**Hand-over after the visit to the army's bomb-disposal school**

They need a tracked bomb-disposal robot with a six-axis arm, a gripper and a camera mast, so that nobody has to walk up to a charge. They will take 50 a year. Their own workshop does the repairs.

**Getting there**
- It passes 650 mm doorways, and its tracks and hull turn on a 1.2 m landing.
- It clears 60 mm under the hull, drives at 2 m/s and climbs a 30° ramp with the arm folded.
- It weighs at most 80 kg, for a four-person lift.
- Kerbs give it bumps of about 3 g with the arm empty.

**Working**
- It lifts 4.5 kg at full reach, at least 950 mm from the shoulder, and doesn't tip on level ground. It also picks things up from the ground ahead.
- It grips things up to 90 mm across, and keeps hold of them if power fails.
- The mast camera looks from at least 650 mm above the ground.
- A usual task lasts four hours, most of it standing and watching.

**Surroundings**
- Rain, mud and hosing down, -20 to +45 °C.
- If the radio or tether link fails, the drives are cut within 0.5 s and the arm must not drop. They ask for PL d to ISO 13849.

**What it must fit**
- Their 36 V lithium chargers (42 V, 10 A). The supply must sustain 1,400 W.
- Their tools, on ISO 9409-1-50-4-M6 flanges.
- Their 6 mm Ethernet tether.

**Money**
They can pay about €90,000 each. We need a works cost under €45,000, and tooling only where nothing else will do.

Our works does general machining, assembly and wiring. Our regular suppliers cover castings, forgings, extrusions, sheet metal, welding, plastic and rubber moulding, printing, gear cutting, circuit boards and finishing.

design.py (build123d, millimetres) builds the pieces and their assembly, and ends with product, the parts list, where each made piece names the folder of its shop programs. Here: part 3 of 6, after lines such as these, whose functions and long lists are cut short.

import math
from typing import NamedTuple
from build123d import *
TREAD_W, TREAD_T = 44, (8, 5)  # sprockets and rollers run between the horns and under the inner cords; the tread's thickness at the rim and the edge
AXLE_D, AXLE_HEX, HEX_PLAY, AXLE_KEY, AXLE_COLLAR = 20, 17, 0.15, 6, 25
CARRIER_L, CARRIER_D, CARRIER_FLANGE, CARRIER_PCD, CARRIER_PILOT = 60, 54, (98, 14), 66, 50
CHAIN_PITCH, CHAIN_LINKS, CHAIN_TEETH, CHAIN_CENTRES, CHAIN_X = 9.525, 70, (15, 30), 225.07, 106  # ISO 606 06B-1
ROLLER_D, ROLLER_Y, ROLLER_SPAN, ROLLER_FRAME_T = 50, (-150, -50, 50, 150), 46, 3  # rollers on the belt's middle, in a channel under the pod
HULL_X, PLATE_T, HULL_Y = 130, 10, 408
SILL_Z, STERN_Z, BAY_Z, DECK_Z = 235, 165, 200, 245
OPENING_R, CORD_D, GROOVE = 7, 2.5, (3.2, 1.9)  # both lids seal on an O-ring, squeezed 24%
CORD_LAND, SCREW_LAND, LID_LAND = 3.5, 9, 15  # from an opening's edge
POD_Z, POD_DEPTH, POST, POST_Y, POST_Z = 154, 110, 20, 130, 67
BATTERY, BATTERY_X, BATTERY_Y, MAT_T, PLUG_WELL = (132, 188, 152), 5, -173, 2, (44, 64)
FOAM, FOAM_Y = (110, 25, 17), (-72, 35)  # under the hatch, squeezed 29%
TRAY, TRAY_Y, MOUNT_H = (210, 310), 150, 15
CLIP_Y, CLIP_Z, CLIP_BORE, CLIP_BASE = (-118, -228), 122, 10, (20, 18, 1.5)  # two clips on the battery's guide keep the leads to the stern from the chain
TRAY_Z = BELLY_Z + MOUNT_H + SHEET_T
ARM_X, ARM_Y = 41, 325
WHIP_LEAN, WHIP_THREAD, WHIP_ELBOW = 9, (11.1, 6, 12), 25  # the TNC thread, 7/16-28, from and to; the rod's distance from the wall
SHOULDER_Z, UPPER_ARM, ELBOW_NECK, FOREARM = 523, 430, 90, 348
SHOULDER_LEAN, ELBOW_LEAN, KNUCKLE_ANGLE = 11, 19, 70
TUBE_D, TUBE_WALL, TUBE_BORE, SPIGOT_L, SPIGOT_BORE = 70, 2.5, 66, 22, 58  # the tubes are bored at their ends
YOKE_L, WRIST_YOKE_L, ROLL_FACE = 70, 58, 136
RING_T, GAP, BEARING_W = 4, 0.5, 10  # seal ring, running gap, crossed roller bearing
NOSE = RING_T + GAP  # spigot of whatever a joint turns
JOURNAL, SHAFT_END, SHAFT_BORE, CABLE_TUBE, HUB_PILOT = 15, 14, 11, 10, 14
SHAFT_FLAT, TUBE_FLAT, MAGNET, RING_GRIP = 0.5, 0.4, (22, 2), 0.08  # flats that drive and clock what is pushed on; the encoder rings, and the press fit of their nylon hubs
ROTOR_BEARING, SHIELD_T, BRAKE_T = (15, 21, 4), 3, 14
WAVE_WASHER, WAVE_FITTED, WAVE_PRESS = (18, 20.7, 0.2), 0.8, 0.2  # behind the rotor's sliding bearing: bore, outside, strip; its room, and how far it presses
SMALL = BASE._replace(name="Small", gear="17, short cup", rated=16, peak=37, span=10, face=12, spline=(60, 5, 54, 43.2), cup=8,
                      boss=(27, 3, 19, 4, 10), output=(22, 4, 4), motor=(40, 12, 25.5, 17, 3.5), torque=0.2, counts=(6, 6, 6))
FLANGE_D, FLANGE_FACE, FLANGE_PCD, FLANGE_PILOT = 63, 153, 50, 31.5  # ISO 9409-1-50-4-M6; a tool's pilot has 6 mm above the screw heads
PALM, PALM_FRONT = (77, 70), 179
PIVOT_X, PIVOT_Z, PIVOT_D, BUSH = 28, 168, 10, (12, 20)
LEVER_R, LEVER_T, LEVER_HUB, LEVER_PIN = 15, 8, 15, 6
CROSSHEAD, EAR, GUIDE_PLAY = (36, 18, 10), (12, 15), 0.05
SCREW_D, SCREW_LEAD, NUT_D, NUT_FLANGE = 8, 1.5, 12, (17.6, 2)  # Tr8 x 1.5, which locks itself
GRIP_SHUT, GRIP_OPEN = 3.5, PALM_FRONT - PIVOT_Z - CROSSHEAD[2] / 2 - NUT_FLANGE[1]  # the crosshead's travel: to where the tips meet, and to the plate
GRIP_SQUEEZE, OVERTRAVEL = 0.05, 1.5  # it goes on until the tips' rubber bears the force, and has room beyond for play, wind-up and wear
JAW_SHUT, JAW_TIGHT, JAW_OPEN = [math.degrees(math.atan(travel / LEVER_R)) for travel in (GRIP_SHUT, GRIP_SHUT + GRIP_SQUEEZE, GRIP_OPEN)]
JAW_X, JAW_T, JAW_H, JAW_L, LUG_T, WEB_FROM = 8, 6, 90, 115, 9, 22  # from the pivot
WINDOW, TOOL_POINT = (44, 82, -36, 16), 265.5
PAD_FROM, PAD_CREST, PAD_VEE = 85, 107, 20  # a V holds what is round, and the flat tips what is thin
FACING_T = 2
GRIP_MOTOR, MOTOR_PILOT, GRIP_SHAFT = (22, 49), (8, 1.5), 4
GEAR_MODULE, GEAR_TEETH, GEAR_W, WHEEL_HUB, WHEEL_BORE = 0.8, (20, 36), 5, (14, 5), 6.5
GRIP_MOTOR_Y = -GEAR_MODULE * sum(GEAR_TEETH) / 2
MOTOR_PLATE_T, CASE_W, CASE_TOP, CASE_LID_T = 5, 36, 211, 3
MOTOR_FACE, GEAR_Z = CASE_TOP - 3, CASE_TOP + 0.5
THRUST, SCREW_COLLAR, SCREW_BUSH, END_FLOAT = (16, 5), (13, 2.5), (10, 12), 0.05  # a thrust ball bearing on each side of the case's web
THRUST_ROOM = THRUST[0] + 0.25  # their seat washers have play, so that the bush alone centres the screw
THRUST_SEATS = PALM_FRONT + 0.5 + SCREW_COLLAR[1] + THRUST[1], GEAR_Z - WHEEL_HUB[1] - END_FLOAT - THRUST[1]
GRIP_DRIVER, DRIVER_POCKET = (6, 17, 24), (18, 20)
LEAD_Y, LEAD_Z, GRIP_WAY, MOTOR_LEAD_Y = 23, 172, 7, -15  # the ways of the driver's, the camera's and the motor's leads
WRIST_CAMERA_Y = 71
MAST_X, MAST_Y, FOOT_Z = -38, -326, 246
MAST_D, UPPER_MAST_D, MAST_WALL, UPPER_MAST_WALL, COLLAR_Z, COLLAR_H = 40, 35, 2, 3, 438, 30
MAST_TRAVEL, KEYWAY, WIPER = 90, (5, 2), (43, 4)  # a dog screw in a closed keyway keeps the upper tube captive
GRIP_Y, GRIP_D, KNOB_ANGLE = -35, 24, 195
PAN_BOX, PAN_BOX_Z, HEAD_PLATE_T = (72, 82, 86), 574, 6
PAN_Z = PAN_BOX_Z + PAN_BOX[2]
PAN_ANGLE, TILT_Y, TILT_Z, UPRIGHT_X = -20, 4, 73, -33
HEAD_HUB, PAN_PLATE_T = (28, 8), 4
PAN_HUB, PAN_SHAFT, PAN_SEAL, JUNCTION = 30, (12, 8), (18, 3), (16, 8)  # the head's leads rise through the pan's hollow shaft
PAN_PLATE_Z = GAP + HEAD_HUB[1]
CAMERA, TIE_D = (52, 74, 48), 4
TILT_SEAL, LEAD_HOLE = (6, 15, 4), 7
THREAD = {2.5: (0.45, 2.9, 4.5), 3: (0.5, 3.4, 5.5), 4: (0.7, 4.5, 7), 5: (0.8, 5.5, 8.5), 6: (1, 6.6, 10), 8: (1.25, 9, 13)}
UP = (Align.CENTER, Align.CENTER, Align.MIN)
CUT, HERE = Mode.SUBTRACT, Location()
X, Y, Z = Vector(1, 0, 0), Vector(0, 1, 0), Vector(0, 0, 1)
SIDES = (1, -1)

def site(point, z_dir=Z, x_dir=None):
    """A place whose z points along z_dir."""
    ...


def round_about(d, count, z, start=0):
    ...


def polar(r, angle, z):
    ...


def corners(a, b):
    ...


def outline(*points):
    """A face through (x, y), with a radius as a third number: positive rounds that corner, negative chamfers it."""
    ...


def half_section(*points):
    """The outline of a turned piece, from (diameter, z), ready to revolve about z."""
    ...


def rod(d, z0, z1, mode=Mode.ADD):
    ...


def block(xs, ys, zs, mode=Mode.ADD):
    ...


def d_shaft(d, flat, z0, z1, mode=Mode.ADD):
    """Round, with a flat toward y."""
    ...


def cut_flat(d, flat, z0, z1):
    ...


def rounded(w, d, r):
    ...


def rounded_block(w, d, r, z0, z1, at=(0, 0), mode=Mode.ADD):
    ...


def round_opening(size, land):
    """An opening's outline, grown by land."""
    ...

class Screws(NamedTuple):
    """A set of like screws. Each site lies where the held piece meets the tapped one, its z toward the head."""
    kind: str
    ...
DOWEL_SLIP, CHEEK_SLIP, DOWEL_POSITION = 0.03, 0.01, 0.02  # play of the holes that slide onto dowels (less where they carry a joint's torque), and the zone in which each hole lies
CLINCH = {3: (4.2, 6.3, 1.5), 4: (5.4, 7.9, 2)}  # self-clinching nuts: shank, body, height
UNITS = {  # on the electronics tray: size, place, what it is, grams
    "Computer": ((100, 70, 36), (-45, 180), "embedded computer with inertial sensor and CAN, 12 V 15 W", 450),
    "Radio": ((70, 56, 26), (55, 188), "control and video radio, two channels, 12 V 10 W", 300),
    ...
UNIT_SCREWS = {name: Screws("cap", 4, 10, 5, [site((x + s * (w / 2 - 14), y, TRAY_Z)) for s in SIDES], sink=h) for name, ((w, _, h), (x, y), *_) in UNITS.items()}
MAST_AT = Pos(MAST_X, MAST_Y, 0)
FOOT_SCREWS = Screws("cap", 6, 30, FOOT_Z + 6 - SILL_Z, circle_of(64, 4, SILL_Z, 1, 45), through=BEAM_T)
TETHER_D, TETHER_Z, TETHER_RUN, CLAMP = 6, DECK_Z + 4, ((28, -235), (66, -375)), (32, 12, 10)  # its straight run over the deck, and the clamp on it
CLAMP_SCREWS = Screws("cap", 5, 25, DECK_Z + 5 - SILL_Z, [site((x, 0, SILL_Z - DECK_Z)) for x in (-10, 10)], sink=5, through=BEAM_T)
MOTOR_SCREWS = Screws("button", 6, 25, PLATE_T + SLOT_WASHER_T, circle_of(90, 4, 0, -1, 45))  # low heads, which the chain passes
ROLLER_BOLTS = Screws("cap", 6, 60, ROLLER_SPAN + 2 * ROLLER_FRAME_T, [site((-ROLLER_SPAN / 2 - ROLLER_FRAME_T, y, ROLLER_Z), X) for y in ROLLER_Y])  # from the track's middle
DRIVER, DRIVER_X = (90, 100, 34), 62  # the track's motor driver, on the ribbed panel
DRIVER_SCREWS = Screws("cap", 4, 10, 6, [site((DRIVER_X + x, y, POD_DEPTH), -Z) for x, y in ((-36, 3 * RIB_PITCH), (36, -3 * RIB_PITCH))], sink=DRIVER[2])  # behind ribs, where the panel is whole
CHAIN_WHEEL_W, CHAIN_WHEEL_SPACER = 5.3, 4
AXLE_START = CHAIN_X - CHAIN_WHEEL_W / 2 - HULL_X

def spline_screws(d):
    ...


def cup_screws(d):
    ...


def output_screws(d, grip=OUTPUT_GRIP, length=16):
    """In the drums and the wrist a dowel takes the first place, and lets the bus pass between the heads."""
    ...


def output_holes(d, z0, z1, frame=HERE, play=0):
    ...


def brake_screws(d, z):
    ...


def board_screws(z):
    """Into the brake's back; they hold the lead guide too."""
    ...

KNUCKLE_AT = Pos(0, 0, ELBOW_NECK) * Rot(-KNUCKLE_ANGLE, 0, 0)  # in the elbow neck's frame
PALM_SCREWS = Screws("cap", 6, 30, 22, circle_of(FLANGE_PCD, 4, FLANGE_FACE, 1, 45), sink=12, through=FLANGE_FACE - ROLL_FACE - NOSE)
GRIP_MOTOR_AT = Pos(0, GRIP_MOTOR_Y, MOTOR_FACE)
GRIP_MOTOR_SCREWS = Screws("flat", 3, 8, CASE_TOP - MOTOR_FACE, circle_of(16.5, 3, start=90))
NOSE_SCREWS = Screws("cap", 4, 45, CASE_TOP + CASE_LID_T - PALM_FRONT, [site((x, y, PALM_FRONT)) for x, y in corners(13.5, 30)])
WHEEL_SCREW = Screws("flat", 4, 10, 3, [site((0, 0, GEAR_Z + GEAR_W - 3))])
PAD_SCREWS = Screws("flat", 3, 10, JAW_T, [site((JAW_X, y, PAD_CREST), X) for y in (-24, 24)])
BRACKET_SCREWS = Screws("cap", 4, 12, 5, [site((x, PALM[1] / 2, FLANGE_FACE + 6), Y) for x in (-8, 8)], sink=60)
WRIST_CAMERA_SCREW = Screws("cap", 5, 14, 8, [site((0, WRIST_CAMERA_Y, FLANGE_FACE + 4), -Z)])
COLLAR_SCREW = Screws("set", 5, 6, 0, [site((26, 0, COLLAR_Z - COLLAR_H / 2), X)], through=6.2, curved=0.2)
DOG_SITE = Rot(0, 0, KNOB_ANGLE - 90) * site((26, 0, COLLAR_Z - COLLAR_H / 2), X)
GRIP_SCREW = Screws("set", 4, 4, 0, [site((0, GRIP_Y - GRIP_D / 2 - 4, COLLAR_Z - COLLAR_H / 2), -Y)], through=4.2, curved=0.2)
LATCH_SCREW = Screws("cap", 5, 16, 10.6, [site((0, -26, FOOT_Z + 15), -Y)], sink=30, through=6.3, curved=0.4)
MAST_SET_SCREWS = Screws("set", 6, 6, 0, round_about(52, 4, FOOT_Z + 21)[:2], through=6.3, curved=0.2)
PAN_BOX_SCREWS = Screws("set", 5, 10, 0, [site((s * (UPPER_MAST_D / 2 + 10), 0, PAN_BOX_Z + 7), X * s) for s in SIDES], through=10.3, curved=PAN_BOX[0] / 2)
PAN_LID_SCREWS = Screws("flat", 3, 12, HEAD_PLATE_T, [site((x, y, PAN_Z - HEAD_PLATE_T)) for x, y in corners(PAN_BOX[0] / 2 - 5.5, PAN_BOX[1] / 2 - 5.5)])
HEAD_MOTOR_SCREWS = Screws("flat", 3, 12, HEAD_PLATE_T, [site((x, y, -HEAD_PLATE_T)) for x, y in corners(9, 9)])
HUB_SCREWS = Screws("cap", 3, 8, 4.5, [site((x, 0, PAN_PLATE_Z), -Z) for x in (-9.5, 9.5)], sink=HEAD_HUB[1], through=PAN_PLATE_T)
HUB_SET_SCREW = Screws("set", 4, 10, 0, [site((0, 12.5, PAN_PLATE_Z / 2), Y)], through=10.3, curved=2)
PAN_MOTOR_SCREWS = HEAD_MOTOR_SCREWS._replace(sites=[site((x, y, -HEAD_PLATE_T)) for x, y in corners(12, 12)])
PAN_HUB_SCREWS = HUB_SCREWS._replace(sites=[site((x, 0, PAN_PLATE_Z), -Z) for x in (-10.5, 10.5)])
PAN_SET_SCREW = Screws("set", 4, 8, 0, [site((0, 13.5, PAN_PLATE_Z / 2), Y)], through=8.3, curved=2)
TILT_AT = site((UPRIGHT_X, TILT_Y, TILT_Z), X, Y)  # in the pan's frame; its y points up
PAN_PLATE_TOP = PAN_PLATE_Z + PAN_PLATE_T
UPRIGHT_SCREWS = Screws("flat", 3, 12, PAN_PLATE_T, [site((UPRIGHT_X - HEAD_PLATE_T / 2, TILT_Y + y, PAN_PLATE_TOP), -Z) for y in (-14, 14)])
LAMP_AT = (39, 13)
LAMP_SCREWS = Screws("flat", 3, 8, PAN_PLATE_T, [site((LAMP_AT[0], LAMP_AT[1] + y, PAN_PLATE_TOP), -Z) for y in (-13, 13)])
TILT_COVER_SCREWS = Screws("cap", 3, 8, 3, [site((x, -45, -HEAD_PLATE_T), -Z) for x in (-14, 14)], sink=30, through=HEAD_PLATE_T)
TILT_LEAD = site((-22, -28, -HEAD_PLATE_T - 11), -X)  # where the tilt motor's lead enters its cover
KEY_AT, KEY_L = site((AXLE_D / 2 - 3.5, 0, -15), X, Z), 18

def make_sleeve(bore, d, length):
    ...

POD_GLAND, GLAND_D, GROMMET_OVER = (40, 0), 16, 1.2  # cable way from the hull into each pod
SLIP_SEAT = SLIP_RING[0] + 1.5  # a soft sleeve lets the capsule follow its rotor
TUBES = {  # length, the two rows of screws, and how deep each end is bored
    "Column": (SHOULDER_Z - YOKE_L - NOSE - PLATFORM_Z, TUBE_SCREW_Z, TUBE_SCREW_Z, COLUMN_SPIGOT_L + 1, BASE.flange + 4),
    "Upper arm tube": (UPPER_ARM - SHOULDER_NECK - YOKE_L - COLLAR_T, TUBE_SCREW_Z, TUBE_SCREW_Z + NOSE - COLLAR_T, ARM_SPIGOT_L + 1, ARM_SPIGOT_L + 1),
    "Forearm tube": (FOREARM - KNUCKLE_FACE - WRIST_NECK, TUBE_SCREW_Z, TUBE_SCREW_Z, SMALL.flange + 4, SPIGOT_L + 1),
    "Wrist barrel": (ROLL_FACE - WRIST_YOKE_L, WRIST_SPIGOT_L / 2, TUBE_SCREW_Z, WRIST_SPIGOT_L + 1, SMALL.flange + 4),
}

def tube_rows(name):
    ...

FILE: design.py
def make_tube(name):
    length, *_, first, last = TUBES[name]
    raw = TUBE_D - 2 * TUBE_WALL
    with BuildPart() as tube:
        revolve(half_section((TUBE_BORE, 0, -0.4), (TUBE_D, 0), (TUBE_D, length), (TUBE_BORE, length, -0.4), (TUBE_BORE, length - last), (raw, length - last - 0.5), (raw, first + 0.5), (TUBE_BORE, first)), Axis.Z)
        for screws in tube_rows(name):
            screws.clear()
    return tube.part


# ================================================================ gripper
ROLL_AT = Pos(0, 0, ROLL_FACE) * Rot(180, 0, 0)  # the wrist's roll joint, in the hand's frame
FLANGE_OUTPUT = output_screws(SMALL, 7)
FLANGE_PIN = Pos(0, -FLANGE_PCD / 2, FLANGE_FACE - 6)
PIVOTS = [site((s * PIVOT_X, 0, PIVOT_Z), Y) for s in SIDES]
LEVER_PINS = [site((s * (PIVOT_X - LEVER_R), -CROSSHEAD[1] / 2, PIVOT_Z), Y) for s in SIDES]
JAW_PIN_Y, LEVER_ROOM = JAW_H / 2 - LUG_T / 2, 2 * PIVOT_X + LEVER_HUB + 2
CROSSHEAD_Z = PIVOT_Z - CROSSHEAD[2] / 2
PALM_FLOOR = CROSSHEAD_Z - GRIP_SHUT - OVERTRAVEL


def make_tool_flange():
    back, floor = ROLL_FACE + NOSE, ROLL_FACE + FLANGE_OUTPUT.grip
    with BuildPart() as flange:
        revolve(half_section((HUB_PILOT, ROLL_FACE, -0.3), (SMALL.seal[0], ROLL_FACE, -0.5), (SMALL.seal[0], back), (FLANGE_D, back, -0.5), (FLANGE_D, FLANGE_FACE, -0.5),
                             (FLANGE_PILOT, FLANGE_FACE, -0.3), (FLANGE_PILOT, floor), (HUB_PILOT, floor)), Axis.Z)
        FLANGE_OUTPUT.clear(ROLL_AT)
        output_holes(SMALL, -FLANGE_OUTPUT.grip, 0, ROLL_AT)
        PALM_SCREWS.tap()
        with Locations(FLANGE_PIN):
            rod(6, -7, 6, CUT)
    return flange.part


def tee(a, b, c, d, tips, roots):
    """A bar of half sizes a by b along x, with an ear of half width c that reaches to y = d."""
    half = [(a, -b, tips), (a, b, tips), (c, b, roots), (c, d, tips)]
    return outline(*half, *[(-x, y, r) for x, y, r in half[::-1]])


def make_palm():
    """The motor plate shuts its pocket, which keeps the grease in and the soil out."""
    w, h = PALM[0] / 2, PALM[1] / 2
    with BuildPart() as palm:
        rounded_block(*PALM, 2, FLANGE_FACE, PALM_FRONT)
        rod(FLANGE_PILOT - 0.05, FLANGE_FACE - 1.5, FLANGE_FACE)
        guide = tee(LEVER_ROOM / 2, CROSSHEAD[1] / 2 + GUIDE_PLAY, EAR[0] / 2 + GUIDE_PLAY, EAR[1] + 2, 3, 3)
        extrude(Pos(0, 0, PALM_FLOOR) * guide, PALM_FRONT, dir=Z, mode=CUT)
        with Locations((0, GRIP_MOTOR_Y)):
            rod(GRIP_MOTOR[0] + 0.4, PALM_FLOOR, PALM_FRONT, CUT)
        with BuildSketch(Plane.XY.offset(FLANGE_FACE - 1.5)):  # cable ways to the motor and the camera
            with Locations((0, (LEAD_Y + MOTOR_LEAD_Y) / 2)):
                SlotCenterToCenter(LEAD_Y - MOTOR_LEAD_Y, GRIP_WAY, rotation=90)
        extrude(amount=4.5, mode=CUT)
        with Locations((0, LEAD_Y), (0, MOTOR_LEAD_Y)):
            rod(GRIP_WAY, FLANGE_FACE, PALM_FRONT, CUT)
        with Locations(site((0, LEAD_Y, LEAD_Z), Y)):
            rod(LEAD_HOLE, 0, h, CUT)
        with Locations(*PIVOTS):
            rod(BUSH[0], -h, h, CUT)
        with Locations(*[(s * PIVOT_X, 0) for s in SIDES]):  # the levers' pins are driven in from behind; the flange shuts these holes
            rod(4, FLANGE_FACE, PALM_FLOOR, CUT)
        with Locations(FLANGE_PIN):
            rod(6 + DOWEL_SLIP, 6, 13, CUT)
        PALM_SCREWS.clear()
        NOSE_SCREWS.tap()
        BRACKET_SCREWS.tap()
    return palm.part


def make_crosshead():
    """Carries the lead nut; a pin in each of its forks works a jaw's lever."""
    length, width, height = CROSSHEAD
    with BuildPart() as head:
        extrude(Pos(0, 0, CROSSHEAD_Z) * tee(length / 2, width / 2, EAR[0] / 2, EAR[1], 1, 2.5), height, dir=Z)
        for s in SIDES:
            rounded_block(20, LEVER_T + 2, 3, CROSSHEAD_Z, CROSSHEAD_Z + height, (s * (NUT_D / 2 + 12), 0), CUT)
        rod(NUT_D, CROSSHEAD_Z, CROSSHEAD_Z + height, CUT)  # M12 x 1
        with Locations(*LEVER_PINS):
            rod(LEVER_PIN, 0, width, CUT)
    return head.part


def make_jaw_lever():
    """About its pivot; the fork points along -x."""
    r, tip = LEVER_HUB / 2, LEVER_R + 2.5
    with BuildPart() as lever:
        with BuildSketch():
            Circle(r)
            add(outline((0, r), (-8, r, 6), (-tip, 5, 0.5), (-tip, -5, 0.5), (-8, -r, 6), (0, -r)))
            Circle(PIVOT_D / 2 + 0.01, mode=CUT)
            with Locations((-LEVER_R - 4.5, 0)):
                SlotCenterToCenter(10, LEVER_PIN + 0.1, mode=CUT)
        extrude(amount=LEVER_T / 2, both=True)
        with Locations(site((0, 0, 0), Y)):
            rod(3, -r, r, CUT)
    return lever.part


def case_outline(z):
    """The gear case between the flange's screws, which pass in its flutes."""
    with BuildSketch(Plane.XY.offset(z), mode=Mode.PRIVATE) as plan:
        RectangleRounded(CASE_W, PALM[1], 2)
        with PolarLocations(FLANGE_PCD / 2, 4, 45):
            Circle(5.7, mode=CUT)
    return plan.sketch


def make_motor_plate():
    """Shuts the palm, and rises into a case that carries the motor, its driver and the screw's bearings."""
    top, (low, high) = PALM_FRONT + MOTOR_PLATE_T, THRUST_SEATS
    with BuildPart() as plate:
        rounded_block(*PALM, 2, PALM_FRONT, top)
        PALM_SCREWS.clear()
        extrude(case_outline(top), CASE_TOP - top, dir=Z)
        rod(THRUST_ROOM, PALM_FRONT, low, CUT)
        rod(SCREW_BUSH[0], low, high, CUT)
        rod(THRUST_ROOM, high, CASE_TOP, CUT)
        with Locations(GRIP_MOTOR_AT):
            rod(GRIP_MOTOR[0] + 0.4, PALM_FRONT - MOTOR_FACE, 0, CUT)
            rod(MOTOR_PILOT[0], 0, CASE_TOP - MOTOR_FACE, CUT)
        rounded_block(*DRIVER_POCKET, 4.5, top, CASE_TOP, (0, LEAD_Y), CUT)
        with Locations((0, LEAD_Y)):
            rod(GRIP_WAY, PALM_FRONT, top, CUT)
        GRIP_MOTOR_SCREWS.clear(GRIP_MOTOR_AT)
        NOSE_SCREWS.clear()
    return plate.part


def make_motor_cover():
    """It ends behind the largest round thing that the jaws take."""
    roof = GEAR_Z + GEAR_W + 0.7
    with BuildPart() as cover:
        extrude(case_outline(CASE_TOP), CASE_LID_T, dir=Z)
        for room, top, mode in ((2.3, roof + 1.8, Mode.ADD), (0.7, roof, CUT)):
            with BuildSketch(Plane.XY.offset(CASE_TOP)) as plan:
                for teeth, y in zip(GEAR_TEETH, (GRIP_MOTOR_Y, 0)):
                    with Locations((0, y)):
                        Circle(GEAR_MODULE * (teeth / 2 + 1) + room)
                fillet([v for v in plan.vertices() if GRIP_MOTOR_Y + 1 < v.Y < -1], 6.5 - room)
            extrude(amount=top - CASE_TOP, mode=mode)
        NOSE_SCREWS.clear()
    return cover.part


def make_jaw(side):
    """About its pivot: a web with a window, between two lugs that straddle the palm."""
    out, h = JAW_X + JAW_T, JAW_H / 2
    z0, z1, y0, y1 = WINDOW
    with BuildPart() as jaw:
        extrude(Plane.XZ * outline((-10, -10, 9), (out, -10, 3), (out, JAW_L, -2), (JAW_X, JAW_L), (JAW_X, PAD_FROM - 8, 16), (-10, 10, 8)), h, both=True)
        extrude(Plane.YZ.offset(-11) * outline((LUG_T - h, -11), (h - LUG_T, -11), (h - LUG_T, JAW_L), (LUG_T - h, JAW_L)), JAW_X + 11, dir=X, mode=CUT)
        extrude(Plane.YZ.offset(JAW_X) * outline((LUG_T - h, -11), (h - LUG_T, -11), (h - LUG_T, WEB_FROM, 5), (LUG_T - h, WEB_FROM, 5)), JAW_T, dir=X, mode=CUT)
        extrude(Plane.YZ.offset(JAW_X) * outline((y0, z0, 5), (y1, z0, 5), (y1, z1, 5), (y0, z1, 5)), JAW_T, dir=X, mode=CUT)
        block((out - 1, out), (-h, h), (JAW_L - 18, JAW_L - 14), CUT)  # groove for a pull line
        with Locations(site((0, 0, 0), Y)):
            rod(PIVOT_D + 0.02, -h, h, CUT)
        with Locations(*[site((0, s * JAW_PIN_Y, 0), X) for s in SIDES]):
            rod(3, -11, out, CUT)
        PAD_SCREWS.clear()
        if side < 0:
            mirror(about=Plane.YZ, mode=Mode.REPLACE)
    return jaw.part


def pad_face(z):
    """The pad's tip: the rubber on it lies on the gripper's middle plane when the jaws are shut."""
    shut = math.radians(JAW_SHUT)
    return z * math.tan(shut) + (FACING_T - PIVOT_X) / math.cos(shut)


PAD_H, VEE_L = JAW_H - 8, (PAD_CREST - PAD_FROM) / 2
PAD_LINE = [(pad_face(JAW_L), JAW_L), (pad_face(PAD_CREST), PAD_CREST), (pad_face(PAD_CREST) + VEE_L * math.tan(math.radians(PAD_VEE)), PAD_CREST - VEE_L), (pad_face(PAD_CREST), PAD_FROM)]
TIP_FACING_AT, *FACINGS_AT = [site(((x0 + x1) / 2, 0, (z0 + z1) / 2), (z1 - z0, 0, x0 - x1), Y) for (x0, z0), (x1, z1) in zip(PAD_LINE, PAD_LINE[1:])]
FACING_W, TIP_FACING_W = 10.5, 8


def make_jaw_facing(width):
    with BuildPart() as facing:
        rounded_block(PAD_H, width, 2, 0, FACING_T)
    return facing.part


def make_jaw_pad():
    with BuildPart() as pad:
        extrude(Plane.XZ * outline((JAW_X, PAD_FROM), (JAW_X, JAW_L), *PAD_LINE), PAD_H / 2, both=True)
        with PAD_SCREWS.places(HERE):
            rod(4, -5.5, 0, CUT)  # heat-set inserts
    return pad.part


def make_jaw_shaft():
    with BuildPart() as shaft:
        revolve(half_section((0, -JAW_H / 2), (PIVOT_D, -JAW_H / 2, -0.5), (PIVOT_D, JAW_H / 2, -0.5), (0, JAW_H / 2)), Axis.Z)
        with Locations(*[site((0, 0, s * JAW_PIN_Y), X) for s in SIDES], site((0, 0, 0), Y)):
            rod(3, -PIVOT_D, PIVOT_D, CUT)
    return shaft.part


def make_camera_bracket():
    top, z = PALM[1] / 2, FLANGE_FACE
    with BuildPart() as bracket:
        extrude(Plane.YZ * outline((top, z + 1), (top, z + 11), (top + 9, z + 11), (top + 16, z + 4), (WRIST_CAMERA_Y + 11, z + 4), (WRIST_CAMERA_Y + 11, z - 4, 4), (top + 12, z - 4), (top + 6, z + 1)), 13, both=True)
        BRACKET_SCREWS.clear()
        WRIST_CAMERA_SCREW.clear()
    return bracket.part


# ================================================================ mast and head
KNOB_SCREW_L = 25
KNOB_SITE = Rot(0, 0, KNOB_ANGLE) * site((UPPER_MAST_D / 2 + KNOB_SCREW_L, 0, COLLAR_Z - COLLAR_H / 2), X)
LATCH_WASHER = LATCH_SCREW.sites[0] * Pos(0, 0, LATCH_SCREW.grip - 1)
KEYWAY_AT = site((UPPER_MAST_D / 2 - KEYWAY[1], 0, COLLAR_Z - COLLAR_H / 2 + MAST_TRAVEL / 2), X, Z)
MAST_FOOT_Z, SUMP_Z, UPPER_MAST_Z, PAN_SOCKET = FOOT_Z + 5, FOOT_Z + 2, COLLAR_Z - 70, 14
FOOT_SOCKET, FOOT_BAND = 52, (50, FOOT_Z + 24.5, FOOT_Z + 26)  # a groove sets off the socket's rim: diameter, from, to


def mast_foot_section():
    bore = MAST_D - 2 * MAST_WALL
    return half_section((GLAND_D, FOOT_Z), (76, FOOT_Z), (76, FOOT_Z + 6, -1), (FOOT_SOCKET, FOOT_Z + 6), (FOOT_SOCKET, FOOT_Z + 30, -1), (MAST_D + 0.1, FOOT_Z + 30, -0.5), (MAST_D + 0.1, MAST_FOOT_Z),
                        (bore, MAST_FOOT_Z), (bore, SUMP_Z), (GLAND_D, SUMP_Z))


def make_mast_foot():
    """A grommet seals its floor; what water gets into the mast drains out above it."""
    bore, (root, low, high) = MAST_D - 2 * MAST_WALL, FOOT_BAND
    with BuildPart() as foot:
        revolve(mast_foot_section(), Axis.Z)
        revolve(half_section((root, low), (60, low), (60, high), (root, high)), Axis.Z, mode=CUT)
        with Locations(*round_about(bore, 2, SUMP_Z + 1.5)):
            rod(2.5, -1, 21, CUT)
        FOOT_SCREWS.clear()
        LATCH_SCREW.tap()
        MAST_SET_SCREWS.tap()
    return foot.part


def make_mast_tube(upper):
    d, wall, low, high = (UPPER_MAST_D, UPPER_MAST_WALL, UPPER_MAST_Z, PAN_BOX_Z + PAN_SOCKET) if upper else (MAST_D, MAST_WALL, MAST_FOOT_Z, COLLAR_Z - WIPER[1])
    with BuildPart() as tube:
        rod(d, low, high)
        rod(d - 2 * wall, low, high, CUT)
        if upper:
            with BuildSketch(Plane(KEYWAY_AT)):
                SlotCenterToCenter(MAST_TRAVEL, KEYWAY[0])
            extrude(amount=2 * KEYWAY[1], mode=CUT)
        else:  # the knob's screw passes, and clamps the upper tube at any height
            with Locations(KNOB_SITE):
                rod(6.5, -KNOB_SCREW_L - 1, 0, CUT)
            with Locations(DOG_SITE):
                rod(KEYWAY[0], -10, 0, CUT)
    return tube.part


def make_mast_collar():
    with BuildPart() as collar:
        with BuildSketch(Plane.XY.offset(COLLAR_Z - COLLAR_H)) as plan:
            Circle(26)
            with Locations((0, GRIP_Y / 2)):
                SlotCenterToCenter(-GRIP_Y, GRIP_D + 8, rotation=90)
            with Locations(Rot(0, 0, KNOB_ANGLE) * Pos(20, 0)):
                RectangleRounded(40, 16, 3)
            fillet([v for v in plan.vertices() if abs(math.hypot(v.X, v.Y) - 26) < 0.01 and abs(v.Y) > 1], 4.5)
            Circle(MAST_D / 2 + 0.05, mode=CUT)
            with Locations((0, GRIP_Y)):
                Circle(GRIP_D / 2 + 0.1, mode=CUT)
        extrude(amount=COLLAR_H)
        rod(WIPER[0], COLLAR_Z - WIPER[1], COLLAR_Z, CUT)
        with Locations(DOG_SITE):
            rod(6, -7, 0.2, CUT)
        COLLAR_SCREW.tap()
        GRIP_SCREW.tap()
        with Locations(KNOB_SITE):
            rod(6, -KNOB_SCREW_L, 0, CUT)
    return collar.part


GRIP_FOOT, GRIP_RIBS = FOOT_Z + 26, (342, 8, 8)  # lowest rib, pitch, count


def make_mast_grip():
    low, pitch, count = GRIP_RIBS
    ribs = [p for k in range(count) for z in [low + k * pitch] for p in ((GRIP_D, z + 4), (GRIP_D - 6, z + 4), (GRIP_D - 6, z + pitch), (GRIP_D, z + pitch))]
    with BuildPart() as grip:
        revolve(half_section((0, GRIP_FOOT), (14, GRIP_FOOT, -1), (14, low - 12), (GRIP_D, low), *ribs, (GRIP_D, COLLAR_Z), (GRIP_D + 4, COLLAR_Z), (GRIP_D + 4, COLLAR_Z + 36, -2), (0, COLLAR_Z + 36)), Axis.Z)
    return grip.part


def make_mast_latch():
    z = FOOT_Z + 7
    with BuildPart() as latch:
        extrude(Plane.YZ * outline((-22, z), (-22, z + 22), (-26.5, z + 24), (-26.5, z + 32), (-48, z + 32, 3), (-66, z - 4), (-48, z - 4), (-42, z)), 14, both=True)
        extrude(Plane.YZ * outline((-46, z + 30), (-49, z + 32), (-68, z - 6), (-63, z - 6)), 21, both=True)
        extrude(Plane.YZ.offset(-14) * outline((-68, z - 6), (-87, z - 48, 2), (-82, z - 48), (-60, z - 3)), 7, both=True)
        rod(FOOT_SOCKET, FOOT_Z, FOOT_Z + 30, CUT)
        with Locations((0, GRIP_Y)):
            rod(14.4, GRIP_FOOT, COLLAR_Z, CUT)
        LATCH_SCREW.clear()
        with Locations(LATCH_WASHER):
            rod(10.5, 0, LATCH_SCREW.sink, CUT)
    return latch.part


def make_pan_box():
    w, d, _ = PAN_BOX
    top = PAN_Z - HEAD_PLATE_T
    with BuildPart() as box:
        rounded_block(w, d, 5, PAN_BOX_Z, top)
        rounded_block(w - 6, d - 6, 19, PAN_BOX_Z + PAN_SOCKET + 4, top, mode=CUT)
        rod(UPPER_MAST_D + 0.1, PAN_BOX_Z, PAN_BOX_Z + PAN_SOCKET, CUT)
        rod(24, PAN_BOX_Z, top, CUT)
        extrude(Plane.XZ.offset(d / 2) * outline((-26, PAN_BOX_Z + 26, 3), (26, PAN_BOX_Z + 26, 3), (26, PAN_BOX_Z + 56, 3), (-26, PAN_BOX_Z + 56, 3)), 0.8, dir=Y, mode=CUT)  # recess for the type plate
        extrude(Plane.YZ.offset(w / 2) * Pos(0, PAN_BOX_Z + 52) * rounded(d - 22, 36, 3), 0.8, dir=-X, mode=CUT)  # sunk side panel
        PAN_BOX_SCREWS.tap()
        PAN_LID_SCREWS.tap()
    return box.part


def make_pan_lid():
    with BuildPart() as lid:
        rounded_block(*PAN_BOX[:2], 5, PAN_Z - HEAD_PLATE_T, PAN_Z)
        chamfer(lid.edges().group_by(Axis.Z)[-1], 1)
        with Locations((0, 0, PAN_Z)):
            rod(PAN_SHAFT[0] + 1, -HEAD_PLATE_T, 0, CUT)
            rod(PAN_SEAL[0], -PAN_SEAL[1], 0, CUT)
        PAN_MOTOR_SCREWS.clear(Pos(0, 0, PAN_Z))
        PAN_LID_SCREWS.clear()
    return lid.part


def make_head_hub():
    with BuildPart() as hub:
        revolve(half_section((6, GAP, -0.3), (HEAD_HUB[0], GAP, -0.5), (HEAD_HUB[0], PAN_PLATE_Z), (6, PAN_PLATE_Z)), Axis.Z)
        HUB_SCREWS.clear()
        HUB_SET_SCREW.tap()
    return hub.part


def make_pan_hub():
    with BuildPart() as hub:
        revolve(half_section((PAN_SHAFT[0] + 0.02, GAP, -0.3), (PAN_HUB, GAP, -0.5), (PAN_HUB, PAN_PLATE_Z), (PAN_SHAFT[0] + 0.02, PAN_PLATE_Z)), Axis.Z)
        PAN_HUB_SCREWS.clear()
        PAN_SET_SCREW.tap()
    return hub.part


def make_pan_plate():
    with BuildPart() as plate:
        left, right = UPRIGHT_X - HEAD_PLATE_T - 1, LAMP_AT[0] + 10
        extrude(Pos(0, 0, PAN_PLATE_Z) * outline((left, -18, 3), (20, -18, 10), (right, -8, 5), (right, 34, 5), (20, 34, 10), (left, 26, 3)), PAN_PLATE_T, dir=Z)
        rod(PAN_SHAFT[1], PAN_PLATE_Z, PAN_PLATE_TOP, CUT)  # M8 for the junction
        PAN_HUB_SCREWS.tap()
        UPRIGHT_SCREWS.clear()
        LAMP_SCREWS.clear()
    return plate.part


def make_upright():
    low = PAN_PLATE_TOP - TILT_Z
    with BuildPart() as upright:
        extrude(outline((-22, low), (22, low), (22, 22, 20), (-22, 22, 20)), HEAD_PLATE_T, dir=-Z)
        rod(10, -HEAD_PLATE_T, 0, CUT)
        rod(TILT_SEAL[1], -TILT_SEAL[2], 0, CUT)
        HEAD_MOTOR_SCREWS.clear()
        TILT_COVER_SCREWS.tap()
        UPRIGHT_SCREWS.tap(TILT_AT.inverse())
    return upright.part


def make_tilt_cover():
    z = -HEAD_PLATE_T
    with BuildPart() as cover:
        extrude(Pos(0, 0, z) * outline((-22, -51, 5), (22, -51, 5), (22, 22, 20), (-22, 22, 20)), 25, dir=-Z)
        fillet(cover.edges().group_by(Axis.Z)[0], 3)
        extrude(Pos(0, 0, z) * outline((-19.5, -39, 3), (19.5, -39, 3), (19.5, 19.5, 17), (-19.5, 19.5, 17)), 23, dir=-Z, mode=CUT)
        with Locations(TILT_LEAD):
            rod(LEAD_HOLE, -4, 0, CUT)
        TILT_COVER_SCREWS.clear()
    return cover.part


# ================================================================ bought parts
def make_screw(kind, d, length):
    tip, head = 0.12 * d, THREAD[d][2]
    shank = [(0, -length), (d, -length, -tip)]
    top = {"cap": d, "flat": 0, "button": 0.55 * d, "set": 0, "hex": 0}[kind]
    shape = {"cap": [(d, 0), (head, 0), (head, d, -0.1 * d)], "flat": [(d, -0.62 * d), (2.24 * d, 0)], "set": [(d, 0)], "hex": [(d, 0)],
             "button": [(d, 0), (1.9 * d, 0), (1.9 * d, 0.1 * d), (1.5 * d, 0.38 * d), (0.8 * d, top)]}[kind]
    with BuildPart() as screw:
        revolve(half_section(*shank, *shape, (0, top)), Axis.Z)
        with BuildSketch(Plane.XY.offset(top)):
            RegularPolygon({"cap": 0.4 * d, "set": 0.25 * d, "hex": head / 2}.get(kind, 0.31 * d), 6, major_radius=False)
        extrude(amount=0.66 * d) if kind == "hex" else extrude(amount=-0.45 * d, mode=CUT)
    return screw.part


def make_nut(d, flats, height):
    with BuildPart() as nut:
        with BuildSketch():
            RegularPolygon(flats / 2, 6, major_radius=False)
            Circle(d / 2, mode=CUT)
        extrude(amount=height)
    return nut.part


def make_turned(*points):
    with BuildPart() as part:
        revolve(half_section(*points), Axis.Z)
    return part.part


def make_pin(d, length):
    return make_turned((0, 0), (d, 0, -0.1 * d), (d, length, -0.1 * d), (0, length))


def make_clinch_nut(d):
    shank, body, height = CLINCH[d]
    return make_turned((d, -0.9), (shank, -0.9), (shank, 0), (body, 0), (body, height), (d, height))


def make_lock_nut(d, flats, hexagon, height):
    with BuildPart() as nut:
        add(make_nut(d, flats, hexagon))
        revolve(half_section((d, hexagon), (0.94 * flats, hexagon), (0.94 * flats, height, -0.5), (d, height)), Axis.Z)
    return nut.part


def make_o_ring(bore, cord):
    with BuildPart() as ring:
        Torus((bore + cord) / 2, cord / 2)
    return ring.part


def make_lid_seal(size):
    """An O-ring as it lies in its groove round an opening."""
    path = round_opening(size, CORD_LAND).outer_wire()
    with BuildPart() as ring:
        with BuildSketch(Plane(path @ 0, z_dir=path % 0)):
            Circle(CORD_D / 2)
        sweep(path=path)
    return ring.part


def make_ball_ring(size, outer):
    """One ring of a sealed ball bearing; the outer one carries the seals."""
    bore, d, w = size
    split = bore + 0.32 * (d - bore)
    if outer:
        return make_turned((split + 0.2, 0.3), (d - 0.3 * (d - bore), 0.3), (d - 0.3 * (d - bore), 0), (d, 0), (d, w), (d - 0.3 * (d - bore), w), (d - 0.3 * (d - bore), w - 0.3), (split + 0.2, w - 0.3))
    return make_sleeve(bore, split, w)


def make_rotor_ring(outer):
    """One ring of a rotor's deep-groove bearing; the row of balls is a ridge on the inner one."""
    bore, d, w = ROTOR_BEARING
    land, row = bore + 2 + 0.2 * outer, (bore + d) / 2 + 0.8 + 0.1 * outer
    return make_turned((d if outer else bore, 0), (land, 0), (land, w / 2 - 0.9), (row, w / 2), (land, w / 2 + 0.9), (land, w), (d if outer else bore, w))


def make_roller_ring(size, outer):
    """One ring of a crossed roller bearing; the row of rollers is a ridge on the inner one."""
    pitch, w = sum(size) / 2 - 0.5, BEARING_W
    if outer:
        return make_turned((pitch + 0.5, 0), (size[1], 0, -0.5), (size[1], w, -0.5), (pitch + 0.5, w), (pitch + 0.5, 7.7), (pitch + 5.9, 5), (pitch + 0.5, 2.3))
    return make_turned((size[0], 0, -0.5), (pitch - 0.5, 0), (pitch - 0.5, 2.3), (pitch, 2.3), (pitch + 5.4, 5), (pitch, 7.7), (pitch - 0.5, 7.7), (pitch - 0.5, w), (size[0], w, -0.5))


def make_lip_seal(bore, d, w):
    return make_turned((bore, 0), (d, 0), (d, w), (d - 2, w), (d - 2, 1), (bore + 2, 1), (bore + 1.6, w - 1), (bore, w - 1))


def make_wave_washer():
    """Three waves, which stand higher than their room."""
    (bore, d, t), rise, steps = WAVE_WASHER, WAVE_FITTED + WAVE_PRESS - WAVE_WASHER[2], 24
    with BuildPart() as washer:
        for start in (0, steps // 2):
            sections = []
            for k in range(start, start + steps // 2 + 1):
                z = rise * (1 - math.cos(3 * k * math.tau / steps)) / 2
                sections.append(Rot(0, 0, k * 360 / steps) * half_section((bore, z), (d, z), (d, z + t), (bore, z + t)))
            loft(sections, ruled=True)
    return washer.part


def make_thrust_washer(turning):
    """From its seat outward; the turning washer carries the balls and their cage."""
    d, h = THRUST
    return make_turned((SCREW_D, 1.55), (d - 0.3, 1.55), (d - 0.3, h), (SCREW_D, h)) if turning else make_sleeve(SCREW_D + 0.2, d, 1.5)


def make_spur_gear(teeth, bore, start):
    """Involute teeth of 20 degrees, 0.04 thin; start is the angle of the first."""
    r, m, angle = GEAR_MODULE * teeth / 2, GEAR_MODULE, math.radians(20)
    base, root = r * math.cos(angle), r - 1.25 * m
    involute = lambda at: math.tan(a := math.acos(min(base / at, 1))) - a
    half = lambda at: math.degrees((math.pi * m / 2 - 0.04) / 2 / r + involute(r) - involute(at))
    radii = [root, r - 0.55 * m, r, r + 0.5 * m, r + m]
    tooth = [(at, -half(at)) for at in radii] + [(at, half(at)) for at in radii[::-1]]
    with BuildPart() as gear:
        extrude(outline(*[polar(at, start + k * 360 / teeth + a, 0)[:2] for k in range(teeth) for at, a in tooth]), GEAR_W, dir=Z)
        if teeth == GEAR_TEETH[1]:
            rod(WHEEL_HUB[0], -WHEEL_HUB[1], 0)
            WHEEL_SCREW.clear(Pos(0, 0, -GEAR_Z))
        d_shaft(bore, SHAFT_FLAT, -WHEEL_HUB[1], GEAR_W - (2.7 if teeth == GEAR_TEETH[1] else 0), CUT)
    return gear.part


def make_circular_spline(d):
    with BuildPart() as ring:
        revolve(half_section((d.spline[3] + 0.1, d.seat), (d.spline[0], d.seat, -0.4), (d.spline[0], d.flange), (d.spline[3] + 0.1, d.flange)), Axis.Z)
        spline_screws(d).clear()
    return ring.part


def make_flexspline(d):
    od, (boss, t, *_), z = d.spline[3] - 0.3, d.boss, d.face
    with BuildPart() as cup:
        revolve(half_section((11, z), (boss, z), (boss, z + 2.4), (od, z + 2.4, -1), (od, d.flange), (od - 1.4, d.flange), (od - 1.4, z + 3, -0.7), (boss - 1, z + 3),
                             *([(boss - 1, z + t)] if t > 3 else []), (11, z + t)), Axis.Z)
        cup_screws(d).clear()
    return cup.part


def make_on_flat(d, flat, *points):
    """A turned piece with a D bore."""
    with BuildPart() as part:
        revolve(half_section(*points), Axis.Z)
        d_shaft(d, flat, min(p[1] for p in points), max(p[1] for p in points), CUT)
    return part.part


def make_wave_generator(d):
    od, z0, z1 = d.spline[3] - 1.9, d.seat + 0.3, d.flange - 0.3
    return make_on_flat(SHAFT_END, SHAFT_FLAT - 0.02, (0, z0), (od, z0), (od, z1), (od - 3, z1), (od - 3, z1 - 1.5), (od - 9, z1 - 1.5), (od - 9, z1), (0, z1))


def make_encoder_ring(bore, flat):
    return make_on_flat(bore, flat, (0, 0), (MAGNET[0], 0), MAGNET, (0, MAGNET[1]))


def make_stator(d):
    od, stack, bore, _, end = d.motor
    z0, z1 = d.stack, d.stack + stack
    return make_turned((bore, z0), (bore + 2, z0), (bore + 2, z0 - end), (od - 4, z0 - end, 1.5), (od - 4, z0), (od, z0), (od, z1), (od - 4, z1), (od - 4, z1 + end, 1.5), (bore + 2, z1 + end), (bore + 2, z1), (bore, z1))


def make_brake_body(d):
    od = d.holding[1]
    with BuildPart() as body:
        revolve(half_section((19, 0), (od, 0), (od, BRAKE_T), (19, BRAKE_T), (19, 3.6), (od - 11, 3.6), (od - 11, 1.4), (19, 1.4)), Axis.Z)
        brake_screws(d, 0).clear()
        board_screws(BRAKE_T).tap()
    return body.part


def make_brake_disc(d):
    """The motor's encoder ring stops on its hub."""
    od, end = d.holding[1] - 12, BRAKE_T + 0.5
    return make_on_flat(SHAFT_END, SHAFT_FLAT - 0.02, (0, 0.5), (18, 0.5), (18, 1.5), (od, 1.5), (od, 3.5), (18, 3.5), (18, end), (0, end))

def chain_pins():
    """From the far side of the large wheel, which lies on the origin; the small one lies toward -x."""
    small, large = CHAIN_TEETH
    r1, r2 = [CHAIN_PITCH / 2 / math.sin(math.pi / n) for n in CHAIN_TEETH]
    slant = math.degrees(math.asin((r2 - r1) / CHAIN_CENTRES))
    wrap, run = large * (90 + slant) / 360, CHAIN_CENTRES * math.cos(math.radians(slant)) / CHAIN_PITCH
    upper = []
    for s in range(CHAIN_LINKS // 2 + 1):
        if s < wrap + run:
            upper.append(Vector(r2, max(s - wrap, 0) * CHAIN_PITCH).rotate(Axis.Z, min(s, wrap) * 360 / large))
        else:
            upper.append(Vector(-r1, 0).rotate(Axis.Z, (s - CHAIN_LINKS / 2) * 360 / small) - X * CHAIN_CENTRES)
    return upper + [Vector(p.X, -p.Y) for p in upper[-2:0:-1]]


def make_chain():
    pins = chain_pins()
    links = [Location((p + q) / 2, (0, 0, math.degrees(math.atan2(q.Y - p.Y, q.X - p.X)))) for p, q in zip(pins, pins[1:] + pins[:1])]
    with BuildPart() as chain:
        with Locations(*pins):
            Cylinder(3.1, 12)
        for places, z in ((links[::2], 3.6), (links[1::2], 5.2)):
            with Locations(*[at * Pos(0, 0, s * z) for at in places for s in SIDES]):
                Box(CHAIN_PITCH + 7, 8.2, 1.2)
    return chain.part


def make_chain_wheel(teeth, bore, key, hub, length):
    r, t = CHAIN_PITCH / 2 / math.sin(math.pi / teeth), CHAIN_WHEEL_W / 2
    with BuildPart() as wheel:
        revolve(half_section((bore, -t), (2 * r + 4, -t, -0.8), (2 * r + 4, t, -0.8), (hub, t), (hub, length - t), (bore, length - t)), Axis.Z)
        with BuildSketch():
            with PolarLocations(r, teeth):
                Circle(3.3)
                Polygon((-1, -3.1), (3, -4.3), (3, 4.3), (-1, 3.1), align=None)
        extrude(amount=t, both=True, mode=CUT)
        block((0, bore / 2 + key / 2), (-key / 2, key / 2), (-t, length), CUT)
        if teeth == CHAIN_TEETH[0]:
            WHEEL_SET_SCREW.tap()
    return wheel.part


WHEEL_SET_SCREW = Screws("set", 5, 8, 0, [site((0, 15.5, 10), Y)], through=8.6, curved=2)


def make_key():
    with BuildPart() as key:
        with BuildSketch():
            SlotOverall(KEY_L, AXLE_KEY)
        extrude(amount=AXLE_KEY)
    return key.part


def make_track_motor():
    with BuildPart() as motor:
        revolve(half_section((15.1, -6), (CARRIER_PILOT - 0.05, -6, -0.5), (CARRIER_PILOT - 0.05, 0), (106, 0, -2), (106, 38), (110, 38), (110, 80, -2), (88, 80), (88, 102, -3), (0, 102), (0, 20), (15.1, 20)), Axis.Z)
        MOTOR_SCREWS.tap()
    return motor.part


def make_track_motor_shaft():
    with BuildPart() as shaft:
        rod(15, AXLE_START, 19.5)
        block((4, 9.9), (-2.5, 2.5), (AXLE_START + 1, -9))
    return shaft.part


def make_track_driver():
    w, d, h = DRIVER
    with BuildPart() as driver:
        rounded_block(w, d, 4, POD_DEPTH - h, POD_DEPTH, (DRIVER_X, 0))
        DRIVER_SCREWS.clear()
    return driver.part


def make_battery():
    """Its plug lies in a well at one top corner, and its handle in a recess."""
    (w, d, h), (well, deep) = BATTERY, PLUG_WELL
    with BuildPart() as battery:
        Box(*BATTERY, align=UP)
        chamfer(battery.edges(), 3)
        block((-w / 2, well - w / 2), (d / 2 - well, d / 2), (h - deep, h), CUT)
        rounded_block(100, 70, 10, h - 28, h, (0, -20), CUT)
        with Locations(site((0, -20, h - 7), X)):
            rod(14, -50, 50)
    return battery.part


def make_foam_pad():
    with BuildPart() as pad:
        Box(*FOAM, align=(Align.CENTER, Align.CENTER, Align.MAX))
    return pad.part


def make_tether_clamp():
    with BuildPart() as clamp:
        rounded_block(*CLAMP[:2], 3, 0, CLAMP[2])
        with Locations(site((0, 0, TETHER_Z - DECK_Z), Y)):
            rod(TETHER_D, -CLAMP[1], CLAMP[1], CUT)
        CLAMP_SCREWS.clear()
    return clamp.part


def make_grommet(leads):
    """Under its head it fills a hole, and has a tight bore for each lead."""
    with BuildPart() as grommet:
        revolve(half_section((0, -PLATE_T), (GLAND_D + GROMMET_OVER, -PLATE_T, -1), (GLAND_D + GROMMET_OVER, 0), (GLAND_D + 4, 0), (GLAND_D + 4, 2, 1), (0, 2)), Axis.Z)
        for x, y, d in leads:
            with Locations((x, y)):
                rod(d, -PLATE_T, 2, CUT)
    return grommet.part


def make_unit(name):
    (w, d, h), at, *_ = UNITS[name]
    with BuildPart() as unit:
        rounded_block(w, d, 4, TRAY_Z, TRAY_Z + h, at)
        UNIT_SCREWS[name].clear()
    return unit.part


def make_battery_mat():
    with BuildPart() as mat:
        Box(BATTERY[0] - 10, BATTERY[1] - 6, MAT_T, align=UP)
    return mat.part


def make_cable_tie():
    """Round a bundle on the z axis, with its head and a cut tail."""
    with BuildPart() as tie:
        rod(TIE_D + 2, -1.8, 1.8)
        block((TIE_D / 2, TIE_D / 2 + 5), (-2.5, 2.5), (-2.8, 2.8))
        block((TIE_D / 2 + 2, TIE_D / 2 + 3), (0, 24), (-1.8, 1.8))
        rod(TIE_D, -3, 3, CUT)
    return tie.part


def make_rubber_mount():
    return make_turned((4, 0), (15, 0), (15, MOUNT_H), (4, MOUNT_H), (4, MOUNT_H - 6), (0, MOUNT_H - 6), (0, 6), (4, 6))


def make_panel_part(neck, *head):
    """A switch, socket or camera: head above the panel, threaded neck below it."""
    return make_turned((0, -neck[1]), (neck[0], -neck[1]), (neck[0], 0), *head)


def make_socket():
    """With its cable's plug."""
    return make_panel_part((12, 9), (16, 0), (16, 4), (13, 4), (13, 8), (15, 8), (15, 19, -1), (10, 19), (8, 26), (0, 26))


def make_main_switch():
    with BuildPart() as switch:
        add(make_panel_part((22, 36), (32, 0), (32, 6, -1), (22, 6), (22, 11), (0, 11)))
        rounded_block(7, 28, 3, 11, 22)
    return switch.part


def make_whip():
    """Its plug is pushed on at any angle, and drawn tight by the nut."""
    face = WHIP_THREAD[2]
    with BuildPart() as whip:
        add(make_turned((0, face), (10.8, face), (10.8, face + 2), (8, face + 2), (8, face + 5.5), (10, face + 5.5), (10, WHIP_ELBOW + 6, -2), (0, WHIP_ELBOW + 6)))
        with Locations(site((0, 0, WHIP_ELBOW), Y) * Rot(0, WHIP_LEAN, 0)):
            add(make_turned((0, -7), (13, -7, 2), (13, 30), (11, 36), (10, 70), (6, 172, 2), (0, 172)))
    return whip.part


def make_whip_nut():
    d, start, face = WHIP_THREAD
    return make_turned((d, start), (15, start, -0.5), (15, face + 5, -0.5), (8.2, face + 5), (8.2, face + 2), (d, face + 2))


def make_roller():
    w = TREAD_W / 2
    return make_turned((10.2, -w + 0.5), (19, -w + 0.5), (19, -w), (ROLLER_D, -w, 2), (ROLLER_D, w, 2), (19, w), (19, w - 0.5), (10.2, w - 0.5))


def make_roller_sleeve():
    """With the bearings' inner rings."""
    w, bore = ROLLER_SPAN / 2, ROLLER_BOLTS.d + 0.1
    return make_turned((bore, -w), (12, -w), (12, 0.4 - TREAD_W / 2), (10.1, 0.4 - TREAD_W / 2), (10.1, TREAD_W / 2 - 0.4), (12, TREAD_W / 2 - 0.4), (12, w), (bore, w))


def make_lead_clip():
    """The bundle runs along x."""
    w, d, t = CLIP_BASE
    with BuildPart() as clip:
        rounded_block(w, d, 2, 0, t)
        with Locations(site((0, 0, t + CLIP_BORE / 2), X)):
            rod(CLIP_BORE + 2.4, -5, 5)
            rod(CLIP_BORE - 0.2, -5, 5, CUT)
        block((-5, 5), (-0.8, 0.8), (CLIP_BORE, 2 * CLIP_BORE), CUT)
    return clip.part


def make_drain_plug():
    with BuildPart() as plug:
        add(make_panel_part((12, 8), (19, 0), (19, 2.5, -0.8), (0, 2.5)))
        with BuildSketch(Plane.XY.offset(2.5)):
            RegularPolygon(3, 6, major_radius=False)
        extrude(amount=-5, mode=CUT)
    return plug.part


def make_lead_grommet(bore, length):
    """Seals one lead in a 7 mm hole."""
    return make_turned((bore, -length), (LEAD_HOLE + 1, -length, -0.7), (LEAD_HOLE + 1, 0), (LEAD_HOLE + 3, 0), (LEAD_HOLE + 3, 1.5, 0.8), (bore, 1.5))


def make_grip_motor():
    (d, length), (pilot, h) = GRIP_MOTOR, MOTOR_PILOT
    with BuildPart() as motor:
        revolve(half_section((0, -length), (d, -length, -0.5), (d, 0), (pilot - 0.03, 0), (pilot - 0.03, h), (0, h)), Axis.Z)
        rod(GRIP_SHAFT + 0.1, -10, h, CUT)
        GRIP_MOTOR_SCREWS.tap()
    return motor.part


def make_grip_motor_shaft():
    seat, end = GEAR_Z - MOTOR_FACE, GEAR_Z + GEAR_W - MOTOR_FACE
    with BuildPart() as shaft:
        rod(GRIP_SHAFT, -9.9, end)
        cut_flat(GRIP_SHAFT, SHAFT_FLAT, seat, end)
    return shaft.part


def make_lead_screw():
    """The collar takes the closing force, and the wheel's screw the opening force."""
    end, back, seat, tip = CROSSHEAD_Z - GRIP_SHUT - 1, THRUST_SEATS[0] - THRUST[1], GEAR_Z - WHEEL_HUB[1], WHEEL_SCREW.sites[0].position.Z
    collar, journal, stub = back - SCREW_COLLAR[1], SCREW_D - 0.02, WHEEL_BORE - 0.02
    with BuildPart() as screw:
        revolve(half_section((0, end), (SCREW_D, end, -0.5), (SCREW_D, collar), (SCREW_COLLAR[0], collar), (SCREW_COLLAR[0], back), (journal, back), (journal, seat), (stub, seat), (stub, tip, -0.3), (0, tip)), Axis.Z)
        cut_flat(stub, SHAFT_FLAT, seat, tip)
        WHEEL_SCREW.tap()
    return screw.part


def make_grip_driver():
    t, w, h = GRIP_DRIVER
    with BuildPart() as driver:
        rounded_block(t, w, 2.9, PALM_FRONT + MOTOR_PLATE_T, PALM_FRONT + MOTOR_PLATE_T + h, ((t - DRIVER_POCKET[0]) / 2, LEAD_Y))
    return driver.part


def make_lead_nut():
    with BuildPart() as nut:
        with BuildSketch():
            Circle(NUT_FLANGE[0] / 2)
            Rectangle(15, NUT_FLANGE[0] + 1, mode=Mode.INTERSECT)
            Circle(SCREW_D / 2 + 0.05, mode=CUT)
        extrude(amount=NUT_FLANGE[1])
        revolve(half_section((SCREW_D + 0.1, 0), (NUT_D, 0), (NUT_D, -CROSSHEAD[2], -0.5), (SCREW_D + 0.1, -CROSSHEAD[2])), Axis.Z)
    return nut.part


def make_wrist_camera():
    with BuildPart() as camera:
        z = FLANGE_FACE + 4
        with Locations((0, WRIST_CAMERA_Y)):
            add(make_turned((0, z), (24, z), (24, z + 6), (33, z + 10), (33, z + 50, -1), (27, z + 50), (25, z + 46), (0, z + 46)))
        WRIST_CAMERA_SCREW.tap()
    return camera.part


def make_head_motor():
    z = -HEAD_PLATE_T
    with BuildPart() as motor:
        rounded_block(27, 32, 3, z - 22, z, (0, -3))
        with Locations(site((0, -19, z - 11), -Y)):
            rod(21, 0, 16)
        rod(6.1, z - 12, z, CUT)
        HEAD_MOTOR_SCREWS.tap()
    return motor.part


def make_head_shaft():
    with BuildPart() as shaft:
        rod(6, -HEAD_PLATE_T - 11.5, PAN_PLATE_Z - 0.5)
        block((-3, 3), (2.5, 3), (0, PAN_PLATE_Z), CUT)
    return shaft.part


PAN_SLIP_AT = Pos(0, 0, -HEAD_PLATE_T - 22)


def make_pan_motor():
    """Its back holds the slip ring."""
    z, back = -HEAD_PLATE_T, PAN_SLIP_AT.position.Z
    with BuildPart() as motor:
        rounded_block(34, 36, 3, back, z, (0, -1))
        rod(20, back - 12, back)
        with Locations(site((0, -19, z - 11), -Y)):
            rod(21, 0, 16)
        rod(PAN_SHAFT[0] + 0.1, back, z, CUT)
        rod(SLIP_SEAT, back - 12, back, CUT)
        PAN_MOTOR_SCREWS.tap()
    return motor.part


def make_pan_shaft():
    low, high = PAN_SLIP_AT.position.Z + 2, PAN_PLATE_Z - 0.5
    with BuildPart() as shaft:
        rod(PAN_SHAFT[0], low, high)
        rod(PAN_SHAFT[1], low, high, CUT)
        cut_flat(PAN_SHAFT[0], 0.5, 1, high)
    return shaft.part


def make_mast_camera():
    """In the tilt's frame: x along the line of sight, z across."""
    w, length, h = CAMERA
    middle = PAN_PLATE_Z + w / 2
    with BuildPart() as camera:
        block((-30, length - 30), (-h / 2, h / 2), (PAN_PLATE_Z, PAN_PLATE_Z + w))
        chamfer(camera.edges(), 2.5)
        with Locations(site((-30, 0, middle), -X)):
            add(make_turned((0, 0), (h - 2, 0), (h - 2, 14, -3), (0, 14)))
            with PolarLocations(17, 6):
                rod(4, 14, 15.5)
            with Locations(*corners(h / 2 - 5, w / 2 - 5)):  # the back cover's screws
                rod(4.5, 0, 2)
        with BuildSketch(Plane.YZ.offset(-24)):  # and its seam
            with Locations((0, middle)):
                Rectangle(h, w)
                RectangleRounded(h - 1.6, w - 1.6, 4, mode=CUT)
        extrude(amount=1, mode=CUT)
        with Locations(site((length - 30, 0, middle), X)):
            rod(36, -3, 0, CUT)
        HUB_SCREWS.tap()
    return camera.part


def make_lamp():
    with BuildPart() as lamp:
        rounded_block(20, 42, 3, PAN_PLATE_TOP, PAN_PLATE_TOP + 22, LAMP_AT)
        with Locations(site((LAMP_AT[0], LAMP_AT[1] + 21, PAN_PLATE_TOP + 11), Y)):
            rod(13, -1.5, 0, CUT)
        LAMP_SCREWS.tap()
    return lamp.part


# ================================================================ where the links stand
SHOULDER = Pos(ARM_X, ARM_Y, SHOULDER_Z)
UPPER = SHOULDER * Rot(-SHOULDER_LEAN, 0, 0)
ELBOW = UPPER * Pos(0, 0, UPPER_ARM)
NECK = ELBOW * Rot(-ELBOW_LEAN, 0, 0)
FORE = NECK * KNUCKLE_AT
HAND = FORE * Pos(0, 0, FOREARM)
BACKWARD = Rot(180, 0, 0)
PAN = MAST_AT * Pos(0, 0, PAN_Z) * Rot(0, 0, PAN_ANGLE)
TILT = PAN * TILT_AT
VIDEO_PLUG = site((-26, -54, 50), (-0.4, -0.3, 1))  # in the pan's frame

# ================================================================ putting it together
PLACES, FASTENERS = {}, {}  # piece: its copies' places; screw: kind, thread, length
BODIES, JOINS, JOINTS, LOOPS, STOPS, COUPLES, DRIVES = {"hull": []}, [], [], [], [], [], []


def point(frame, p=(0, 0, 0)):
    return [round(v, 4) for v in (frame * Pos(*p)).position]


def heading(frame, v=Z):
    return [round(c, 6) for c in (frame * Pos(*v)).position - frame.position]


def hinge(name, on, moves, frame, axis=Z, **more):
    JOINTS.append({"name": name, "type": "hinge", "on": on, "moves": moves, "at": point(frame), "axis": heading(frame, axis), **more})
